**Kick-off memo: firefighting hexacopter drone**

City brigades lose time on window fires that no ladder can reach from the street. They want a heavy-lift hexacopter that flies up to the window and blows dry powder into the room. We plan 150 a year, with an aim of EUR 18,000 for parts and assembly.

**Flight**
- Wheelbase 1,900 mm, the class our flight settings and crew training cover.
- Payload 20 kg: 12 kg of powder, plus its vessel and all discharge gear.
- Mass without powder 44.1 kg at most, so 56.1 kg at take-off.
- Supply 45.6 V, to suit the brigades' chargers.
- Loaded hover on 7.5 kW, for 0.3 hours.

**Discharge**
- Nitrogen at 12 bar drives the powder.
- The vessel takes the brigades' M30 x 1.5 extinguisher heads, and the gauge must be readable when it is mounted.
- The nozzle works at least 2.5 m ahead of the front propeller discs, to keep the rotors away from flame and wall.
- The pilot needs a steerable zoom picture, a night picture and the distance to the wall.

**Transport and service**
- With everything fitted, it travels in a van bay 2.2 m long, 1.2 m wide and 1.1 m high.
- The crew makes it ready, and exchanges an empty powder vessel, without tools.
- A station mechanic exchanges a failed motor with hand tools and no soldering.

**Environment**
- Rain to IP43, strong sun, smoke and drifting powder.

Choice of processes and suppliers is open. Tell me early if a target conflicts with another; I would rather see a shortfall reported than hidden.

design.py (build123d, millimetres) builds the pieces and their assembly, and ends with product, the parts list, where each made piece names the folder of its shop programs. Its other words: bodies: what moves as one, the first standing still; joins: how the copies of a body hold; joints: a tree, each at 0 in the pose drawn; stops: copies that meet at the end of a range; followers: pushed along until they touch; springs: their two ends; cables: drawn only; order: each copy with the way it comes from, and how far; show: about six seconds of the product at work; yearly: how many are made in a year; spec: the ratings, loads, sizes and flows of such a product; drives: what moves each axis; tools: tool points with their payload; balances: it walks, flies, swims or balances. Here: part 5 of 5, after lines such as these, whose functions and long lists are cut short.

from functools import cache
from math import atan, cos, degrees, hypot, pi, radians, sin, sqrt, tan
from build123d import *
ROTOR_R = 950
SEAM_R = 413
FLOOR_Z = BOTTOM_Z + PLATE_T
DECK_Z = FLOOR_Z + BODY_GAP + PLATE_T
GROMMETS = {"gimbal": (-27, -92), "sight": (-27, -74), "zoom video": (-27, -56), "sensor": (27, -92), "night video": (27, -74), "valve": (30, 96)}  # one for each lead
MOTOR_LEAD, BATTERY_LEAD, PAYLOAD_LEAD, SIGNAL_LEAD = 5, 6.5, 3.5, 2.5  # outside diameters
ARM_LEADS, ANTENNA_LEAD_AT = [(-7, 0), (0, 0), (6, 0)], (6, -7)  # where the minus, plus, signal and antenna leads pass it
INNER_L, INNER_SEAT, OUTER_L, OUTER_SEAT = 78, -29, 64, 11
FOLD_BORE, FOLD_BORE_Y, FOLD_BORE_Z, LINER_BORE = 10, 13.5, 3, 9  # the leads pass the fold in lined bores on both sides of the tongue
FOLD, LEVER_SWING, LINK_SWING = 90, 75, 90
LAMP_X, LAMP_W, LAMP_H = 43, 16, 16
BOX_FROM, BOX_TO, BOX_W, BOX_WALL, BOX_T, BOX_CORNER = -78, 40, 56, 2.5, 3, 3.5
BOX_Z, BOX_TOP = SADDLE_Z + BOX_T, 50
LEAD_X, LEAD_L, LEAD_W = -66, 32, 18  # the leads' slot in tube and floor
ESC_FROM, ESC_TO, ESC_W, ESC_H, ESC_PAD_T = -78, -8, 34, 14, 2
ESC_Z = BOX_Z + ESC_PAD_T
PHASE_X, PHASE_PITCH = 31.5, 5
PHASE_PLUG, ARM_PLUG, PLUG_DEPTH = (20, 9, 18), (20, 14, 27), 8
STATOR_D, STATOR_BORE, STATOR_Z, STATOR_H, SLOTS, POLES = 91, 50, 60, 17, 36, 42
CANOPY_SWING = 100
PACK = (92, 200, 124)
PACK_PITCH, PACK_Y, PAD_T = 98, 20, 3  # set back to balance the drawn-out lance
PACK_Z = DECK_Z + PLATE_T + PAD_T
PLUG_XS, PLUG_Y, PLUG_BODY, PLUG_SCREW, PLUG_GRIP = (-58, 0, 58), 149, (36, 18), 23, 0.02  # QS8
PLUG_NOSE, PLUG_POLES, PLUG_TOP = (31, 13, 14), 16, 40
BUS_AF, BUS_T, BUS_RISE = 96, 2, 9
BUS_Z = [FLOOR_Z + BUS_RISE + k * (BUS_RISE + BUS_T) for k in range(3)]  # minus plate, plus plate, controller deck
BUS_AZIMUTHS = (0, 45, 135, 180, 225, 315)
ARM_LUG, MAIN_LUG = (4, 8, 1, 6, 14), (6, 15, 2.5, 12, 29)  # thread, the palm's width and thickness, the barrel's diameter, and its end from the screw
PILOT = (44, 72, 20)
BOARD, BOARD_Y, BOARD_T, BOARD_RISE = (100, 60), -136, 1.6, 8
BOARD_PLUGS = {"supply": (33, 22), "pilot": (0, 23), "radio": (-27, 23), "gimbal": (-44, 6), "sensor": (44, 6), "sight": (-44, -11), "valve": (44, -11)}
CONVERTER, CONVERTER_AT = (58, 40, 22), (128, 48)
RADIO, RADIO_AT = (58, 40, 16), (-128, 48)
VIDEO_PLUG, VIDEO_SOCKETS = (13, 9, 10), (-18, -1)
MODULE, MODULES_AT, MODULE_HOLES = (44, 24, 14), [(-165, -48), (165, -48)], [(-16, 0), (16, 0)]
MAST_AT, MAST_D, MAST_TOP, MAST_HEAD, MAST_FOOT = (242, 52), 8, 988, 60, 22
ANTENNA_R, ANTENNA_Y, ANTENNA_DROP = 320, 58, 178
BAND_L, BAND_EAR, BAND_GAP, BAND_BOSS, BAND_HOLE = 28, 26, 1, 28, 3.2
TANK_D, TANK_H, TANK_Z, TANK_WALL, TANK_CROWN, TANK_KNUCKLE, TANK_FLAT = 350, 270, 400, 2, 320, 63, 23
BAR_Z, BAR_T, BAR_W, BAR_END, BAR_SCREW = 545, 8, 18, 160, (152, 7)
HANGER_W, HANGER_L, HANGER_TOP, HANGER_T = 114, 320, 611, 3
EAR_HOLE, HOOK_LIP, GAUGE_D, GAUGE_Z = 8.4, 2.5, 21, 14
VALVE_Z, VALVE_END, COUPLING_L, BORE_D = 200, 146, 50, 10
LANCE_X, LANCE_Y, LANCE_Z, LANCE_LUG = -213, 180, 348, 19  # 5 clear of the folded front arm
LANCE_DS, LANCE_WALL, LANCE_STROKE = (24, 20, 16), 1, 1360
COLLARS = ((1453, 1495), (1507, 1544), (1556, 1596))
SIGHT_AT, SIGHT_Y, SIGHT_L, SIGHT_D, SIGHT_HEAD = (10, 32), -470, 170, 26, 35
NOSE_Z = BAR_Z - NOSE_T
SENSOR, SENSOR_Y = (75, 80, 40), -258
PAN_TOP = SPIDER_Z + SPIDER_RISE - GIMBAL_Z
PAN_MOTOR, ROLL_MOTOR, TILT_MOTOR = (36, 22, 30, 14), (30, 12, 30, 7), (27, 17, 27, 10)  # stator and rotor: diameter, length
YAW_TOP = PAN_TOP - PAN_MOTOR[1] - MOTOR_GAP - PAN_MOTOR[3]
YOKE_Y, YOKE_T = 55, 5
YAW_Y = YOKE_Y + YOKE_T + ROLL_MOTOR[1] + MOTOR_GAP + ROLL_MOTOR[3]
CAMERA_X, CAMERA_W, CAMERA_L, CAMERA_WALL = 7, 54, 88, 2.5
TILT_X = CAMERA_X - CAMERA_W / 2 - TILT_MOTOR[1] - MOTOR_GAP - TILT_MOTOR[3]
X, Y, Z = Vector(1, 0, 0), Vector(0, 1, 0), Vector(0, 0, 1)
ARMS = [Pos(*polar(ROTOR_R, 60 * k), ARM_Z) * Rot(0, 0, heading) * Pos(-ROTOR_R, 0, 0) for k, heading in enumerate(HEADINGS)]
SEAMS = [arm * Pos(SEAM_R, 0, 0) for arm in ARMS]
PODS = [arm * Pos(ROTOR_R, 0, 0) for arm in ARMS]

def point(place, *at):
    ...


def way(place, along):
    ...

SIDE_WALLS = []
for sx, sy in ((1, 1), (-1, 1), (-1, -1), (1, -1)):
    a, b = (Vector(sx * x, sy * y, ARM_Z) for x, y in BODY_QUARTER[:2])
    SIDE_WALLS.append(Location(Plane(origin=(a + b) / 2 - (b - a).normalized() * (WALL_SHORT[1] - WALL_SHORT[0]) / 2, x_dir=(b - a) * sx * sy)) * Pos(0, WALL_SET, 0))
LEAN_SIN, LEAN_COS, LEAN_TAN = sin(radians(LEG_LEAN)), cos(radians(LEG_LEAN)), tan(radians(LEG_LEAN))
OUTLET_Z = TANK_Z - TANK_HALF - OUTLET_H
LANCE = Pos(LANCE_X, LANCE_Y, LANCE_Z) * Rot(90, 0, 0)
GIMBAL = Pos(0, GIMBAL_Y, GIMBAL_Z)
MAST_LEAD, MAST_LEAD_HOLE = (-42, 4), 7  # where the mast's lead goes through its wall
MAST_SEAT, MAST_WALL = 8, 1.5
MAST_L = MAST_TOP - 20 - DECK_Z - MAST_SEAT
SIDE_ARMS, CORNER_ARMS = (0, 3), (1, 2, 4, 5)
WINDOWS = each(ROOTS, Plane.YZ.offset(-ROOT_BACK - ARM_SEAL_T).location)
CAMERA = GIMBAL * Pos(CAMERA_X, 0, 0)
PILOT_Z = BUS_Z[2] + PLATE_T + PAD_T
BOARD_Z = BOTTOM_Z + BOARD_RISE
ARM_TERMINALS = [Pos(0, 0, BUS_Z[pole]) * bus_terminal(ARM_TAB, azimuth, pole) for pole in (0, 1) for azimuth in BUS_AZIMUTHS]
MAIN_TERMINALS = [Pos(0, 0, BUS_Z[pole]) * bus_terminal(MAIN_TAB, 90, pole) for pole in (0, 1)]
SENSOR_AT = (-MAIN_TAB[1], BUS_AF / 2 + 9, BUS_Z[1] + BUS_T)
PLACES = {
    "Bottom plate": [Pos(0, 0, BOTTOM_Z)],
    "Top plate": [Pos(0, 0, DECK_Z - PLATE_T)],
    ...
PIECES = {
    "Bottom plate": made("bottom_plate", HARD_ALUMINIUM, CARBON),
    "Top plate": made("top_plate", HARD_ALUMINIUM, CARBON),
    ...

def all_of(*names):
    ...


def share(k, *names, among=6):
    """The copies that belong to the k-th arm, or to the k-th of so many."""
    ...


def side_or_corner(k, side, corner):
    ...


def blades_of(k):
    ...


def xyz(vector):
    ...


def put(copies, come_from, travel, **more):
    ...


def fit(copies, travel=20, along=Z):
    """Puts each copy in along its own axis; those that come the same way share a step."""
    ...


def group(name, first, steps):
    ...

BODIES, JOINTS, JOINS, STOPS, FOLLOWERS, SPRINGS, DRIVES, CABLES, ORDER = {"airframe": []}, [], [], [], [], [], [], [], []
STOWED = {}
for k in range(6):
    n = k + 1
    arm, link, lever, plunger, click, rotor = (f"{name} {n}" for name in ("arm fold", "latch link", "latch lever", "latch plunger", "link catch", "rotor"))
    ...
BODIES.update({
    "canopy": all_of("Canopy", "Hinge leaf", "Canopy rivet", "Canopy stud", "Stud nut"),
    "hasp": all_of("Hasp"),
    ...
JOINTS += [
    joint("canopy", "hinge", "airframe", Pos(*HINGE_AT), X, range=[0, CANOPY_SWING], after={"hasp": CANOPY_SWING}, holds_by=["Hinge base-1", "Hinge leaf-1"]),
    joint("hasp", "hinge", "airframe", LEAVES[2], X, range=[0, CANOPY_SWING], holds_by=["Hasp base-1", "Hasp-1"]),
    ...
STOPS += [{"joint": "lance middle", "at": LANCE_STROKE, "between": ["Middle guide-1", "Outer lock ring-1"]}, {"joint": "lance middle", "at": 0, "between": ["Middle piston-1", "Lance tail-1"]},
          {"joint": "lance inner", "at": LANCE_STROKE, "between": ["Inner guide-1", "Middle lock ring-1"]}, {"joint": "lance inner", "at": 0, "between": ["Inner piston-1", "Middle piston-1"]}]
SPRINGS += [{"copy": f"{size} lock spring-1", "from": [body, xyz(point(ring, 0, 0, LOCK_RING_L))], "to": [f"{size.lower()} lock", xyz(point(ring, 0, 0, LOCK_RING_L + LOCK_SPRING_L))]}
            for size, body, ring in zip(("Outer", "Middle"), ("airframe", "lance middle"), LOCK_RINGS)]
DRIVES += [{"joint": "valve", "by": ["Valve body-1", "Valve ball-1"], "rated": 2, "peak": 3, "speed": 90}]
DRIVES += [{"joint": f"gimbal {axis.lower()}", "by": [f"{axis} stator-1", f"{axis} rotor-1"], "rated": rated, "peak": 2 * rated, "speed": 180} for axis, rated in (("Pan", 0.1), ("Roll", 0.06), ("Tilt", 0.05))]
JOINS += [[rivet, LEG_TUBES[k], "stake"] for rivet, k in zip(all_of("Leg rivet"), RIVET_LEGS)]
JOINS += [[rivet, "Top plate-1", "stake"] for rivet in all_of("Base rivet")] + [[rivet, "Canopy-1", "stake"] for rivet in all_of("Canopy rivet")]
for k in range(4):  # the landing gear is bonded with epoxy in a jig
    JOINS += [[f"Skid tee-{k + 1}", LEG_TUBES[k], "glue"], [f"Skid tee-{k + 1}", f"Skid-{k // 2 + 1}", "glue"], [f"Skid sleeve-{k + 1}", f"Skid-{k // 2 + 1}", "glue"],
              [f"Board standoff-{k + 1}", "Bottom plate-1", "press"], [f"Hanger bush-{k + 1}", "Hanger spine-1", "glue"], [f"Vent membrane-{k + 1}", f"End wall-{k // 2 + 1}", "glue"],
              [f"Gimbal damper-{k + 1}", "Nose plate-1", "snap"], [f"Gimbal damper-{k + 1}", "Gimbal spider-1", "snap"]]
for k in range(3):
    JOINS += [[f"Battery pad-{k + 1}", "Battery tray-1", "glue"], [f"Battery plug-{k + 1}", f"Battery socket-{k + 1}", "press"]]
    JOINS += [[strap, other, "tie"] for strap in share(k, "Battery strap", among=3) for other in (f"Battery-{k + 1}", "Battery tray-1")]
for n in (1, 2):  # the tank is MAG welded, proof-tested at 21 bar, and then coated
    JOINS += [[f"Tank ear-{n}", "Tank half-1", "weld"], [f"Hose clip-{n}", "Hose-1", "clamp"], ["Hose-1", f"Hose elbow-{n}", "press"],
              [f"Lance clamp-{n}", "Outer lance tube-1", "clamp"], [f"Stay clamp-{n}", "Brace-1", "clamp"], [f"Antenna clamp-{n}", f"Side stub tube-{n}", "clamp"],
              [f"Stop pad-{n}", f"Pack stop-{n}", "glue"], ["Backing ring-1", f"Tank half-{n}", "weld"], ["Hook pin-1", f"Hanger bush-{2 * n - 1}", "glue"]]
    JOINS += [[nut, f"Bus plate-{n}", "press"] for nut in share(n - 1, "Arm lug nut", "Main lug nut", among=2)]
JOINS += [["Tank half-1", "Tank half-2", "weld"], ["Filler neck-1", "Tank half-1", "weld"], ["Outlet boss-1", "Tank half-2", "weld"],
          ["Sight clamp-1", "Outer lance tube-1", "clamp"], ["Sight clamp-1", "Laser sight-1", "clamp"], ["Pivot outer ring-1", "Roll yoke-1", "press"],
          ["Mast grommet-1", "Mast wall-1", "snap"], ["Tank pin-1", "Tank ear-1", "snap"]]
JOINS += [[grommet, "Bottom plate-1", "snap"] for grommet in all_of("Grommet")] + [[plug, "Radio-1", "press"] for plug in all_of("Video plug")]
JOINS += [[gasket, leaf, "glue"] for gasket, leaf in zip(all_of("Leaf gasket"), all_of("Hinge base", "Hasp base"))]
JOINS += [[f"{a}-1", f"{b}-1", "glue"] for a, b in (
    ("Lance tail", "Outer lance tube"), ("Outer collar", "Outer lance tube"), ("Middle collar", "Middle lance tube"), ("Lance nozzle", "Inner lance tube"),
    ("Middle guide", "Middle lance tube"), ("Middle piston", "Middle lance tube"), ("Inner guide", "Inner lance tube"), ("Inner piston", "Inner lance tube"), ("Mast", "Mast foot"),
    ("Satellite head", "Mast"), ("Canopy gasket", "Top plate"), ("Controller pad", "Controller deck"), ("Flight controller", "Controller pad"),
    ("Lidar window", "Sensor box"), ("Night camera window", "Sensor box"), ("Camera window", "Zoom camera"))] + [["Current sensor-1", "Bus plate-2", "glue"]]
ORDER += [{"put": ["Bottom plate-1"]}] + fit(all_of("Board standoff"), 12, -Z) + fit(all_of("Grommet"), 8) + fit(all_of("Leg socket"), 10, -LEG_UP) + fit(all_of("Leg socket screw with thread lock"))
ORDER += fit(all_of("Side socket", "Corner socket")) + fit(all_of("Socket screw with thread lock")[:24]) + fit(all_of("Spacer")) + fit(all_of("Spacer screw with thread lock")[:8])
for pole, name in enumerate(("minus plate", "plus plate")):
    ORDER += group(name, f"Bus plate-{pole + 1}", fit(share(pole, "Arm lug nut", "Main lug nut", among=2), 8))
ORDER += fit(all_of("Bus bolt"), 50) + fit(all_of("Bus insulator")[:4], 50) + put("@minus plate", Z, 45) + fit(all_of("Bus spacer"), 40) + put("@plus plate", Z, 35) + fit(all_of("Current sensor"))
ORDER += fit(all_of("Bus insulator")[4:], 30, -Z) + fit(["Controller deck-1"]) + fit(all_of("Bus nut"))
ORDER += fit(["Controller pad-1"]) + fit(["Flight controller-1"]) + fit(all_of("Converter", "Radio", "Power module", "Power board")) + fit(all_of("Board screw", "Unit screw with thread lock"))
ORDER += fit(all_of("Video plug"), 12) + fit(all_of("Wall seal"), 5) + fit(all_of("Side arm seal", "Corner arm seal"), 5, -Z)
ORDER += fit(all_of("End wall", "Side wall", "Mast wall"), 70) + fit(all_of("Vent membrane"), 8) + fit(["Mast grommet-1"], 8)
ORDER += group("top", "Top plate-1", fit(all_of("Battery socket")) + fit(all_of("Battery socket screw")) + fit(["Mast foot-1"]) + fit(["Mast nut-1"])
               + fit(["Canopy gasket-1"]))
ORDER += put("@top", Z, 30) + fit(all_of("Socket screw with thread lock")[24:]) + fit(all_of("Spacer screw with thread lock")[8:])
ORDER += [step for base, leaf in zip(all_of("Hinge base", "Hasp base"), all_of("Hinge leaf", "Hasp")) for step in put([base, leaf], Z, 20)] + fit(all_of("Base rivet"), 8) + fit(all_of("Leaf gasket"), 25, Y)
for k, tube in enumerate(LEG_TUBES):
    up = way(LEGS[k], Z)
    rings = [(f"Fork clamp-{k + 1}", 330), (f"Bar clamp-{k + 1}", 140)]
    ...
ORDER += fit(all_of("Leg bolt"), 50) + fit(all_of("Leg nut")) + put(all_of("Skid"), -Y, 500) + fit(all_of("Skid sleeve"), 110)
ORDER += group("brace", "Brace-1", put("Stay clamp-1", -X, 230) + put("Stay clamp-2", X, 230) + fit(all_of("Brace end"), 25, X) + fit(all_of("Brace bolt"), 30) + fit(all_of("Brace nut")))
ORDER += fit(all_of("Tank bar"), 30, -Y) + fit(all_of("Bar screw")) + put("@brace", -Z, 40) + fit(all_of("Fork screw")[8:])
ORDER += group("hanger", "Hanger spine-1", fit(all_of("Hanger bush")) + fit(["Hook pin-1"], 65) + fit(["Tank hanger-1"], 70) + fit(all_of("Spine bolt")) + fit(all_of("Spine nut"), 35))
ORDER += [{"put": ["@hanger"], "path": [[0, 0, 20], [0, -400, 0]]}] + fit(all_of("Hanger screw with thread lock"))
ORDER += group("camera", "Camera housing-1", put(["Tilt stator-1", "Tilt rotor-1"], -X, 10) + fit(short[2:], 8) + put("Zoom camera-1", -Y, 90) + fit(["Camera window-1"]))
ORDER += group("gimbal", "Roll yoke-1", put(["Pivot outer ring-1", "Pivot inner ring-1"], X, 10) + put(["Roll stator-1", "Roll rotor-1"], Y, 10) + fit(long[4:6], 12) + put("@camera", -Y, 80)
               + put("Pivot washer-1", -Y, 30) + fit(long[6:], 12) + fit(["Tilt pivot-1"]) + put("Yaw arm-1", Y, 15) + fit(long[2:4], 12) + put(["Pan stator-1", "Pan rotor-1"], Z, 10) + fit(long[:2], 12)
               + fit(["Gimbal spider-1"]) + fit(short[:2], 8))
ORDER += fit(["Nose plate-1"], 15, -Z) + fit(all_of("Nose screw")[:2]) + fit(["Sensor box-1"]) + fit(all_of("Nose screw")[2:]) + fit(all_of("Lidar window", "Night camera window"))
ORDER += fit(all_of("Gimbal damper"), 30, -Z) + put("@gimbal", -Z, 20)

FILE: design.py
# Arms, with their motors and propellers
for k in range(6):
    n, out, across = k + 1, way(ARMS[k], X), way(ARMS[k], Y)
    bearings = list(zip(share(k, "Bearing outer ring"), share(k, "Bearing inner ring")))
    washers = share(k, "Friction washer")
    ORDER += group(f"bell {n}", f"Motor bell-{n}", put(f"Motor shaft-{n}", Z, 45) + put(f"Motor rotor-{n}", -Z, 40))
    ORDER += group(f"controller {n}", f"Speed controller-{n}", fit(share(k, "Phase plug"), 12) + put(f"Thermal pad-{n}", -Z, 10))
    ORDER += group(f"motor {n}", f"Motor base-{n}", put(bearings[0], -Z, 12) + fit(share(k, "Bearing spacer", "Bearing spring"), 25) + put(bearings[1], Z, 12) + put(f"Motor stator-{n}", Z, 25)
                   + put(f"@bell {n}", Z, 40) + fit(share(k, "Shaft washer")) + fit(share(k, "Shaft screw with thread lock")) + put(f"Controller housing-{n}", -Z, 20)
                   + fit(share(k, "Motor screw with thread lock"), 30) + put(f"Phase grommet-{n}", -Z, 35) + put(f"@controller {n}", -Z, 25) + fit(share(k, "Controller screw with thread lock"))
                   + fit(share(k, "Arm plug"), 12))
    ORDER += group(f"pod {n}", f"Motor sleeve-{n}", put(f"End cap-{n}", out, 30) + fit(share(k, "Cap reflector")) + put(f"Arm lamp-{n}", -Z, 15) + put(f"Pod floor-{n}", Z, 10)
                   + fit(share(k, "Floor screw")) + put(f"Lead duct-{n}", -Z, 10))
    ORDER += group(f"catch {n}", f"Inner hinge-{n}", fit(share(k, "Inner liner"), 32, -Z) + fit(share(k, "Latch spring")) + fit(share(k, "Latch plunger")) + fit(share(k, "Plunger washer"))
                   + fit(share(k, "Plunger screw with thread lock")))
    ORDER += group(f"fold {n}", f"Outer hinge-{n}", put(f"Hinge bush-{n}", across, 25) + fit(share(k, "Outer liner"), 40, -Z) + fit(share(k, "Brake spring"), 15) + fit(share(k, "Brake pad"), 8)
                   + put(f"@catch {n}", -out, 40) + fit(share(k, "Hinge pin"), 35) + fit(share(k, "Hinge pin screw with thread lock"))
                   + put(f"Latch lever-{n}", across, 25) + put(f"Latch link-{n}", Z, 15) + fit(share(k, "Latch rivet"), 30) + put(share(k, "Link catch", "Catch ball"), across, 8))
    ORDER += group(f"hub {n}", f"Propeller hub-{n}", fit(share(k, "Blade pin"), 25, -Z))
    ORDER += put(side_or_corner(k, "Side stub tube", "Stub tube"), out, 75) + fit(share(k, "Socket clamp screw")) + fit(share(k, "Socket rivet"), 8)
    ORDER += put(f"@fold {n}", out, 65) + put(f"Arm tube-{n}", out, 65) + fit(share(k, "Inner clamp screw", "Outer clamp screw")) + fit(share(k, "Inner rivet", "Outer rivet"), 8)
    ORDER += put(f"Blade strap-{n}", out, 510)  # wound up on the bench, and slid on before the pod
    # The loom is drawn in through the open pod; its slack lets the arm's plug come up to the motor unit, which then closes the pod
    ORDER += put(f"@pod {n}", out, 130) + fit(share(k, "Sleeve pin"), 50) + fit(share(k, "Sleeve clamp screw")) + put(f"@motor {n}", Z, 35) + fit(share(k, "Housing screw"), 70)
    ORDER += fit(share(k, "End cap screw")) + put(f"Motor cover-{n}", Z, 10) + put(f"@hub {n}", Z, 10) + fit(washers[:2]) + fit(blades_of(k)) + fit(washers[2:]) + fit(share(k, "Blade wave washer"))
    ORDER += put(f"Propeller cap-{n}", Z, 10) + fit(share(k, "Hub screw with thread lock", "Blade bolt with thread lock"), 30)
ORDER += fit(all_of("Antenna clamp"), 25, Y) + fit(all_of("Antenna cap"), 25, Y) + fit(all_of("Antenna screw")) + fit(all_of("Antenna"), 12, Y)

# Tank, lance and hose. The tank is carried in from behind, hung on its hooks, and pinned; it takes no tool
ORDER += group("tank", "Tank half-1", fit(["Filler neck-1"]) + put(all_of("Tank ear"), Z, 10) + put("Backing ring-1", -Z, 15) + put("Tank half-2", -Z, 15) + fit(["Outlet boss-1"]) + fit(["Filler head-1"], 70)
               + put("Outlet seal-1", -Z, 8) + put("Outlet union-1", -Z, 20) + put(["Valve body-1", "Valve ball-1"], -Z, 20) + fit(["Quick coupling-1"], 15, -Z) + fit(["Hose elbow-1"], 15, -Z))
ORDER += [{"put": ["@tank"], "path": [[0, 0, HOOK_LIP + 0.2], [0, 45, 0], [0, 0, -15], [0, 50, 0], [0, 0, -52], [0, 400, 0]]}] + fit(["Tank pin-1"], 75)
ORDER += put("Valve stay-1", -Y, 150) + fit(all_of("Stay screw"))
for size, seal, lock, tip in (("Inner", "Middle seal-1", "Middle", "Lance nozzle-1"), ("Middle", "Outer seal-1", "Outer", "Middle collar-1")):
    ORDER += group(f"{size.lower()} lance", f"{size} lance tube-1", put(f"{size} guide-1", Y, 175) + put(f"{size} piston-1", Y, 25) + put(seal, Y, 8)
                   + put(f"{lock} lock ring-1", -Y, 45) + put(f"{lock} lock spring-1", -Y, 45) + put(f"{lock} lock nut-1", -Y, 55) + put(tip, -Y, 30))
ORDER += group("outer lance", "Outer lance tube-1", put("Outer collar-1", -Y, 30) + put("Lance tail-1", Y, 25) + put("Sight clamp-1", Y, 600) + put("Laser sight-1", -Y, 130) + fit(all_of("Sight screw"), 25))
ORDER += put("@outer lance", -Y, 340) + fit(all_of("Lance clamp screw")) + put("@middle lance", -Y, 1500) + put("@inner lance", -Y, 1550)
ORDER += put("Hose elbow-2", Y, 15) + fit(all_of("Hose clip"), 30) + [{"put": ["Hose-1"], "in_place": "threaded"}]

# Every lead is made fast through the open hatch; then the tray, laced and loaded on the bench, closes it, and the canopy is riveted to its hinges from outside
ORDER += [{"put": all_of("Arm lug"), "path": [[0, 0, 26], [0, 10, 0], [0, 0, 45]]}, {"put": all_of("Main lug"), "path": [[0, 0, 10], [0, -10, 0], [0, 0, 60]]}]
ORDER += fit(all_of("Arm lug screw with thread lock", "Main lug screw with thread lock"), 60)
ORDER += group("packs", "Battery tray-1", fit(all_of("Battery pad")) + fit(all_of("Battery")) + [{"put": all_of("Battery strap"), "in_place": "tied"}])
ORDER += put("@packs", Z, 60)
for n in (1, 2):
    ORDER += group(f"stop {n}", f"Pack stop-{n}", fit([f"Stop pad-{n}"], 8)) + put(f"@stop {n}", Z, 20)
ORDER += fit(all_of("Tray screw")) + fit(all_of("Battery plug"))
ORDER += group("canopy", "Canopy-1", fit(["Stud nut-1"], 8) + fit(["Canopy stud-1"], 12))
ORDER += [{"put": ["@canopy"], "path": [[0, 2, 25], [0, 0, 130]], "aside": {"Hasp-1": [0, 15, 0]}}] + fit(all_of("Canopy rivet"), 8) + fit(["Mast-1"], 25) + fit(["Satellite head-1"])

# Wiring
RED_LEAD, BLACK_LEAD = "red silicone", "black silicone"
HERE = Pos()


def via(at, along, frame=HERE, body="airframe"):
    return [body, xyz(point(frame, *at)), xyz(way(frame, Vector(along).normalized()))]


def lead(d, *points, finish=BLACK_LEAD):
    CABLES.append({"d": d, "finish": finish, "through": list(points)})


def from_board(plug):
    x, y = BOARD_PLUGS[plug]
    return via((x, BOARD_Y + y, BOARD_Z + BOARD_T), Z)


# The minus, plus and signal leads: where each lies in the fold, and how far off the middle in the arm
FOLD_LEADS = [(-FOLD_BORE_Y, FOLD_BORE_Z, -5.3), (FOLD_BORE_Y, FOLD_BORE_Z + 1.5, 0), (FOLD_BORE_Y, FOLD_BORE_Z - 2.5, 4.5)]


def up_the_arm(k, n):
    """From the socket through the fold, in waves that give the fold and the plug 45 mm of slack, to the plug under the speed controller."""
    arm, waves = f"arm fold {k + 1}", range(SEAM_R + 60, ROTOR_R - 120, 46)
    y, z, off = FOLD_LEADS[n]
    return ([via((*ARM_LEADS[n], 0), Z, WINDOWS[k]), via((-INNER_L, (y + off) / 2, z), X, SEAMS[k]), via((INNER_SEAT - 2, y, z), X, SEAMS[k]), via((-10, y, z), X, SEAMS[k]),
             via((OUTER_SEAT, y, z), X, SEAMS[k], arm)]
            + [via((r, off, (-11, 11)[m % 2]), X, ARMS[k], arm) for m, r in enumerate(waves)] + [via((LEAD_X - ARM_PLUG[0] / 2, off, 6), X, PODS[k], arm)])


def at_lug(terminal, size, along=X, shift=0):
    return via((size[4], shift, BUS_T + size[3] / 2), along, terminal)


POLES_LEADS = ((0, BLACK_LEAD), (1, RED_LEAD))

for k, azimuth in enumerate(BUS_AZIMUTHS):
    arm, side = f"arm fold {k + 1}", 1 if cos(radians(azimuth)) > 0 else -1
    for pole, finish in POLES_LEADS:
        together = via((112, 5.4 * pole - 2.7, BUS_Z[pole] + 7), X, Rot(0, 0, azimuth))
        lead(MOTOR_LEAD, at_lug(ARM_TERMINALS[6 * pole + k], ARM_LUG), together, *up_the_arm(k, pole), finish=finish)
    lead(SIGNAL_LEAD, via((side * PILOT[0] / 2, 30 * sin(radians(azimuth)), PILOT_Z + 10), side * X), *up_the_arm(k, 2))
    for y in (-PHASE_PITCH, 0, PHASE_PITCH):
        lead(3.5, *[via(at, along, PODS[k], arm) for at, along in (((ESC_TO + PHASE_PLUG[2], y, ESC_Z + ESC_H / 2), X), ((PHASE_X - 11, y, ESC_Z + ESC_H / 2 - 1), X),
                                                                    ((PHASE_X, y, BOX_TOP - BOX_T - 1), Z), ((PHASE_X, y, STATOR_Z - 2), Z))])
    lead(1.5, *[via(at, along, PODS[k], arm) for at, along in (((LAMP_X, 0, -15), Z), ((LAMP_X - 10, 0, -6), -X), ((-20, 0, -6), -X), ((LEAD_X + ARM_PLUG[0] / 2, 0, 6), -X))])

LOW_Z, PILOT_MID = FLOOR_Z + 5, PILOT_Z + 10
for k, x in enumerate(PLUG_XS):
    for across, d, finish in ((PLUG_POLES / 2, BATTERY_LEAD, BLACK_LEAD), (-PLUG_POLES / 2, BATTERY_LEAD, RED_LEAD), (0, SIGNAL_LEAD, BLACK_LEAD)):
        lead(d, via((1.3 * x + across, PACK_Y + PACK[1] / 2, PACK_Z + 75), Y), via((x + across, PLUG_Y, DECK_Z + PLUG_TOP + 12), -Z), via((x + across, PLUG_Y, DECK_Z + PLUG_TOP), -Z), finish=finish)
    for pole, finish in POLES_LEADS:
        lead(BATTERY_LEAD, via((x + PLUG_POLES * (0.5 - pole), PLUG_Y, DECK_Z - 10), -Z), at_lug(MAIN_TERMINALS[pole], MAIN_LUG, -X, 2.5 * (1 - k)), finish=finish)
    lead(2.5, via((x, PLUG_Y, DECK_Z - 10), -Z), via((0.6 * x, PLUG_Y - 25, PILOT_MID), -Y), via((6 * (k - 1), 70, PILOT_MID + 6), -Y), via((6 * (k - 1), PILOT[1] / 2, PILOT_MID + 6), -Y))
# The converter and each power module share the lugs of a different arm
for pole, finish in POLES_LEADS:
    lead(2, at_lug(ARM_TERMINALS[6 * pole + 1], ARM_LUG, shift=-2), via((CONVERTER_AT[0] - CONVERTER[0] / 2, CONVERTER_AT[1] + 10, FLOOR_Z + 6 + 6 * pole), X), finish=finish)
    for k, (x, y) in zip(SIDE_ARMS[::-1], MODULES_AT):
        side = x / abs(x)
        lead(2, at_lug(ARM_TERMINALS[6 * pole + k], ARM_LUG, shift=-2 * side), via((side * 112, y / 2, FLOOR_Z + 16 + 3 * pole), (side, -1, 0)),
             via((x - side * MODULE[0] / 2, y + 5 * pole, FLOOR_Z + 10), side * X), finish=finish)
for x, y in MODULES_AT:
    side = x / abs(x)
    lead(3, via((x, y, FLOOR_Z + MODULE[2]), Z), via((side * 120, y + 10, PILOT_MID + 5), -side * X), via((side * PILOT[0] / 2, -10, PILOT_MID + 5), -side * X))
SUPPLY_X, SUPPLY_Y = BOARD_PLUGS["supply"]
lead(4, from_board("supply"), via((SUPPLY_X + 20, BOARD_Y + SUPPLY_Y, BOARD_Z + 24), X), via((105, -85, LOW_Z), (1, 2, 0)), via((CONVERTER_AT[0], -10, LOW_Z), Y),
     via((CONVERTER_AT[0], CONVERTER_AT[1] - CONVERTER[1] / 2, LOW_Z), Y))
lead(4, from_board("pilot"), via((0, -PILOT[1] / 2, PILOT_MID), Y))
lead(3, from_board("radio"), via((-47, -113, BOARD_Z + 24), -X), via((-105, -85, LOW_Z), (-1, 2, 0)), via((RADIO_AT[0], -10, LOW_Z), Y), via((RADIO_AT[0], RADIO_AT[1] - RADIO[1] / 2, LOW_Z), Y))
lead(2.5, via((RADIO_AT[0] + 15, RADIO_AT[1], FLOOR_Z + RADIO[2]), Z), via((-70, 58, PILOT_MID), X), via((-25, 52, PILOT_MID), (1, -0.5, 0)), via((-12, PILOT[1] / 2, PILOT_MID), -Y))
lead(1.5, via(Vector(SENSOR_AT) + Z * 7, Z), via((0, PILOT[1] / 2, PILOT_MID), -Y))
lead(SIGNAL_LEAD, via((*MAST_AT, DECK_Z + MAST_SEAT + MAST_L), -Z), via((*MAST_AT, DECK_Z - 12), -Z), via((MAST_LEAD[0], -3, MAST_LEAD[1]), Y, SIDE_WALLS[0]), via((MAST_LEAD[0], 6, MAST_LEAD[1]), Y, SIDE_WALLS[0]),
     via((60, 55, PILOT_Z + 18), -X), via((25, 52, PILOT_MID + 3), (-1, -0.5, 0)), via((12, PILOT[1] / 2, PILOT_MID), -Y))
for k, inside in zip(SIDE_ARMS, ([via((150, 30, 730), (-1, 1, 0)), via((0, 112, LOW_Z), -X), via((-70, 95, LOW_Z), (-1, -0.5, 0)), via((RADIO_AT[0] + RADIO[0] / 2, 60, LOW_Z + 3), -X)],
                                 [via((-178, 5, 706), (1, 2, -1)), via((RADIO_AT[0] - RADIO[0] / 2, 40, LOW_Z + 3), X)])):
    lead(SIGNAL_LEAD, via((ANTENNA_R, BAND_BOSS - 7, 0), -Y, ARMS[k]), via((ANTENNA_R - 14, *ANTENNA_LEAD_AT), -X, ARMS[k]), via((*ANTENNA_LEAD_AT, 0), -Z, WINDOWS[k]), *inside)


def down_to_hanger(name):
    """Down through the lead's own grommet, and through the hanger's top."""
    return [via((*GROMMETS[name], z), -Z) for z in (FLOOR_Z + 8, HANGER_TOP + 4)]


def from_radio(k):
    return via((0, 0, VIDEO_PLUG[2]), Z, PLACES["Video plug"][k])


def to_gimbal(x):
    """Through the hanger's front and the nose plate's slot to the pan motor."""
    return [via((x - 22, -135, LOWER_SLOT), -Y), via((x - 20, -164, LOWER_SLOT), -Y), via((x - 3, -198, NOSE_Z), (0, -0.5, -1)), via((x, -230, NOSE_Z - 12), -Y),
            via((x, PAN_MOTOR[0] / 2, PAN_TOP - 8), -Y, GIMBAL)]


def to_sensor_box(x):
    return [via((x, y, LOWER_SLOT), -Y) for y in (-135, SENSOR_Y + SENSOR[1] / 2)]


LOWER_SLOT, HIGH_Z = HANGER_TOP - 40.5, DECK_Z - 7
lead(PAYLOAD_LEAD, from_board("gimbal"), via((-35, -111, BOARD_Z + 28), (0.4, 1, 0)), *down_to_hanger("gimbal"), *to_gimbal(-2.5))
lead(PAYLOAD_LEAD, from_radio(0), via((-130, 20, HIGH_Z), (1, -1.5, 0)), via((-55, -46, HIGH_Z), (1, -0.5, 0)), *down_to_hanger("zoom video"), *to_gimbal(2.5))
lead(PAYLOAD_LEAD, from_board("sensor"), via((35, -111, BOARD_Z + 28), (-0.4, 1, 0)), *down_to_hanger("sensor"), *to_sensor_box(27))
lead(PAYLOAD_LEAD, from_radio(1), via((-113, 20, HIGH_Z), (1, -1.5, 0)), via((-2, -60, HIGH_Z), (1, -0.5, 0)), *down_to_hanger("night video"), *to_sensor_box(19))
lead(PAYLOAD_LEAD, from_board("sight"), via((-37, -110, BOARD_Z + 42), (0.2, 1, 0)), *down_to_hanger("sight"), via((-42, -118, BAR_Z + 22), (-1, -1, -1)), via((-72, -136, BAR_Z + 4), -X), via((-112, -136, BAR_Z + 4), -X),
     via((-143, -96, BAR_Z + 4), (-1, 1.2, 0)), via((-175, -88, BAR_Z - 8), (-1, 0, -1)), via((-196, -91, 500), (-LEAN_SIN, 0, -LEAN_COS)),
     via((-212, -92, 440), (-0.2, -0.2, -1)), via((-208, -135, 398), (0, -1, -0.3)), via((*SIGHT_AT, LANCE_Y - SIGHT_Y - SIGHT_L), Z, LANCE))
lead(PAYLOAD_LEAD, from_board("valve"), via((70, -147, BOARD_Z + 26), X), via((96, -100, 738), Y), via((80, 40, 742), Y), via((45, 78, 735), (-1, 1, -0.5)), *down_to_hanger("valve"),
     via((28, 135, LOWER_SLOT), Y), via((26, 164, LOWER_SLOT), Y), via((5, TANK_D / 2 + 10, 520), -Z), via((0, TANK_D / 2 + 4, 350), -Z),
     via((0, 125, VALVE_Z + 32), (0, -1, -0.9)), via((0, 76, VALVE_Z + 6), -Y))
for s in (1, -1):  # from slip ring to slip ring: supply and bus on one side of each arm, the two Ethernet pairs on the other
    lead(2, *[via(at, along, GIMBAL, "gimbal pan") for at, along in (((10 * s, 11.2, YAW_TOP + 4), Y), ((10 * s, 48, YAW_TOP - 3), (0, 1, -0.4)), ((10 * s, YAW_Y - 3, 30), -Z), ((10 * s, YAW_Y - 4, 11.2), -Z))])
    lead(2, *[via(at, along, GIMBAL, "gimbal roll") for at, along in (((-6, YOKE_Y + 8.5, 13.7 * s), (-1, 0, 0.3 * s)), ((-27, YOKE_Y, 15 * s), (-1, -1, 0)), ((TILT_X - 1, 22, 15 * s), (0, -1, 0)),
                                                                      ((TILT_X + 5, 3, 13.2 * s), (0.3, -1, -0.3 * s)))])
    lead(2, *[via((x - CAMERA_W / 2, 1.1 * s, 0), X, CAMERA, "gimbal tilt") for x in (0, 4 + CAMERA_WALL)])


def for_arms(name, value):
    return {f"{name} {n}": value for n in range(1, 7)}


UNLOCKED, LOCKED = ({"outer lock": turn, "middle lock": turn} for turn in (180, 0))
SHOW = [
    {"move": UNLOCKED, "seconds": 0.2},
    {"move": {"lance middle": LANCE_STROKE, "lance inner": LANCE_STROKE}, "seconds": 0.9},
    {"move": LOCKED, "seconds": 0.2},
    {"move": {**for_arms("rotor", 720), "gimbal pan": 80, "gimbal tilt": -60, "gimbal roll": 30}, "seconds": 1.2, "steady": True},
    {"move": {**for_arms("rotor", 1440), "gimbal pan": 0, "gimbal tilt": 0, "gimbal roll": 0, "valve": 90}, "seconds": 1.2, "steady": True},
    {"move": {"valve": 0, **UNLOCKED}, "seconds": 0.2},
    {"move": {"lance middle": 0, "lance inner": 0, **for_arms("latch lever", LEVER_SWING)}, "seconds": 0.8},
    {"move": {**STOWED, **LOCKED, **for_arms("latch link", LINK_SWING), "hasp": CANOPY_SWING}, "seconds": 0.6},
    {"move": {**for_arms("arm fold", FOLD), "canopy": CANOPY_SWING}, "seconds": 1.3},
]

product = {
    "name": "Firefighting hexacopter drone",
    "yearly": 150,
    "pieces": PIECES,
    "bodies": BODIES,
    "joins": JOINS,
    "joints": JOINTS,
    "stops": STOPS,
    "followers": FOLLOWERS,
    "springs": SPRINGS,
    "drives": DRIVES,
    "tools": [{"on": "Tank half-1", "at": [0, 0, TANK_Z], "payload_kg": 20}],
    "balances": True,
    # Main rail: three 12S packs in parallel, 45.6 V, 165 A in hover and 480 A at peak; keyed anti-spark plugs and 7 AWG leads to a bolted lug on each bus plate
    #   (3 x 10.5 mm2 in its 35 mm2 barrel).
    #   Each pack reports its cells and temperature to the flight controller through its plug's data pins.
    #   Pulling the plugs is the stop; in flight it is the radio's disarm command and the controllers' signal timeout.
    #   Each rotor motor: two bolted lugs, two 10 AWG leads (28 A in hover, 80 A peak; 5.3 mm2 in a 4-6 mm2 barrel, 5.8 where a 20 AWG tap shares it),
    #   a keyed plug into its own speed controller, and three phase leads on a keyed plug;
    #   the throttle comes on a twisted pair from the flight controller. The motors are sensorless and have no brakes. Each position lamp: 5 V through the arm's plug.
    # 5.3 V rails: two fused power modules, 3 A each, straight from the bus, each to its own input of the flight controller, to which they also give the bus voltage.
    #   The flight controller feeds the satellite receiver and the current sensor and talks to the radio. No payload hangs on these rails.
    # 12 V rail: the converter, 10 A, on a two-core lead to the power board (6.3 A fuse). From the board, each on a fuse and a lead of its own: radio (0.7 A), gimbal (1.5 A; its
    #   three drivers and encoders and the camera follow through the motors' slip rings), sensor box (0.4 A), aiming laser (0.1 A, off until it is switched on by command),
    #   and the valve (0.9 A, arm and fire switches in series). A regulator on the board gives 5 V to the flight controller's three switching outputs only.
    # The motor leads have no fuse of their own yet, and each arm needs one: so far only the packs' protection boards cut a short, which would drop the aircraft. The braided sleeve on the leads
    #   across each fold, and the ties that hold the outside leads to hanger, bar and leg, are left out
    "cables": CABLES,
    "order": ORDER,
    "show": SHOW,
    # 56.1 kg at take-off, less the 12 kg of powder
    "spec": {"grams": 44100, "volts": 45.6, "watts": 7500, "run_hours": 0.3, "ip": 43,
             "flows": [{"of": "nitrogen with dry powder", "bar": 12, "in": [0, 0, OUTLET_Z + 30], "out": xyz(point(LANCE, 0, 0, COLLARS[2][1] - 5)), "open": {"valve": 90}, "shut": {"valve": 0}, "bore": 7}],
             "loads": [{"in": "Tank half-1", "bar": 12}, {"on": "Tank half-2", "newtons": 120, "way": [0, 0, -1]}]},
}
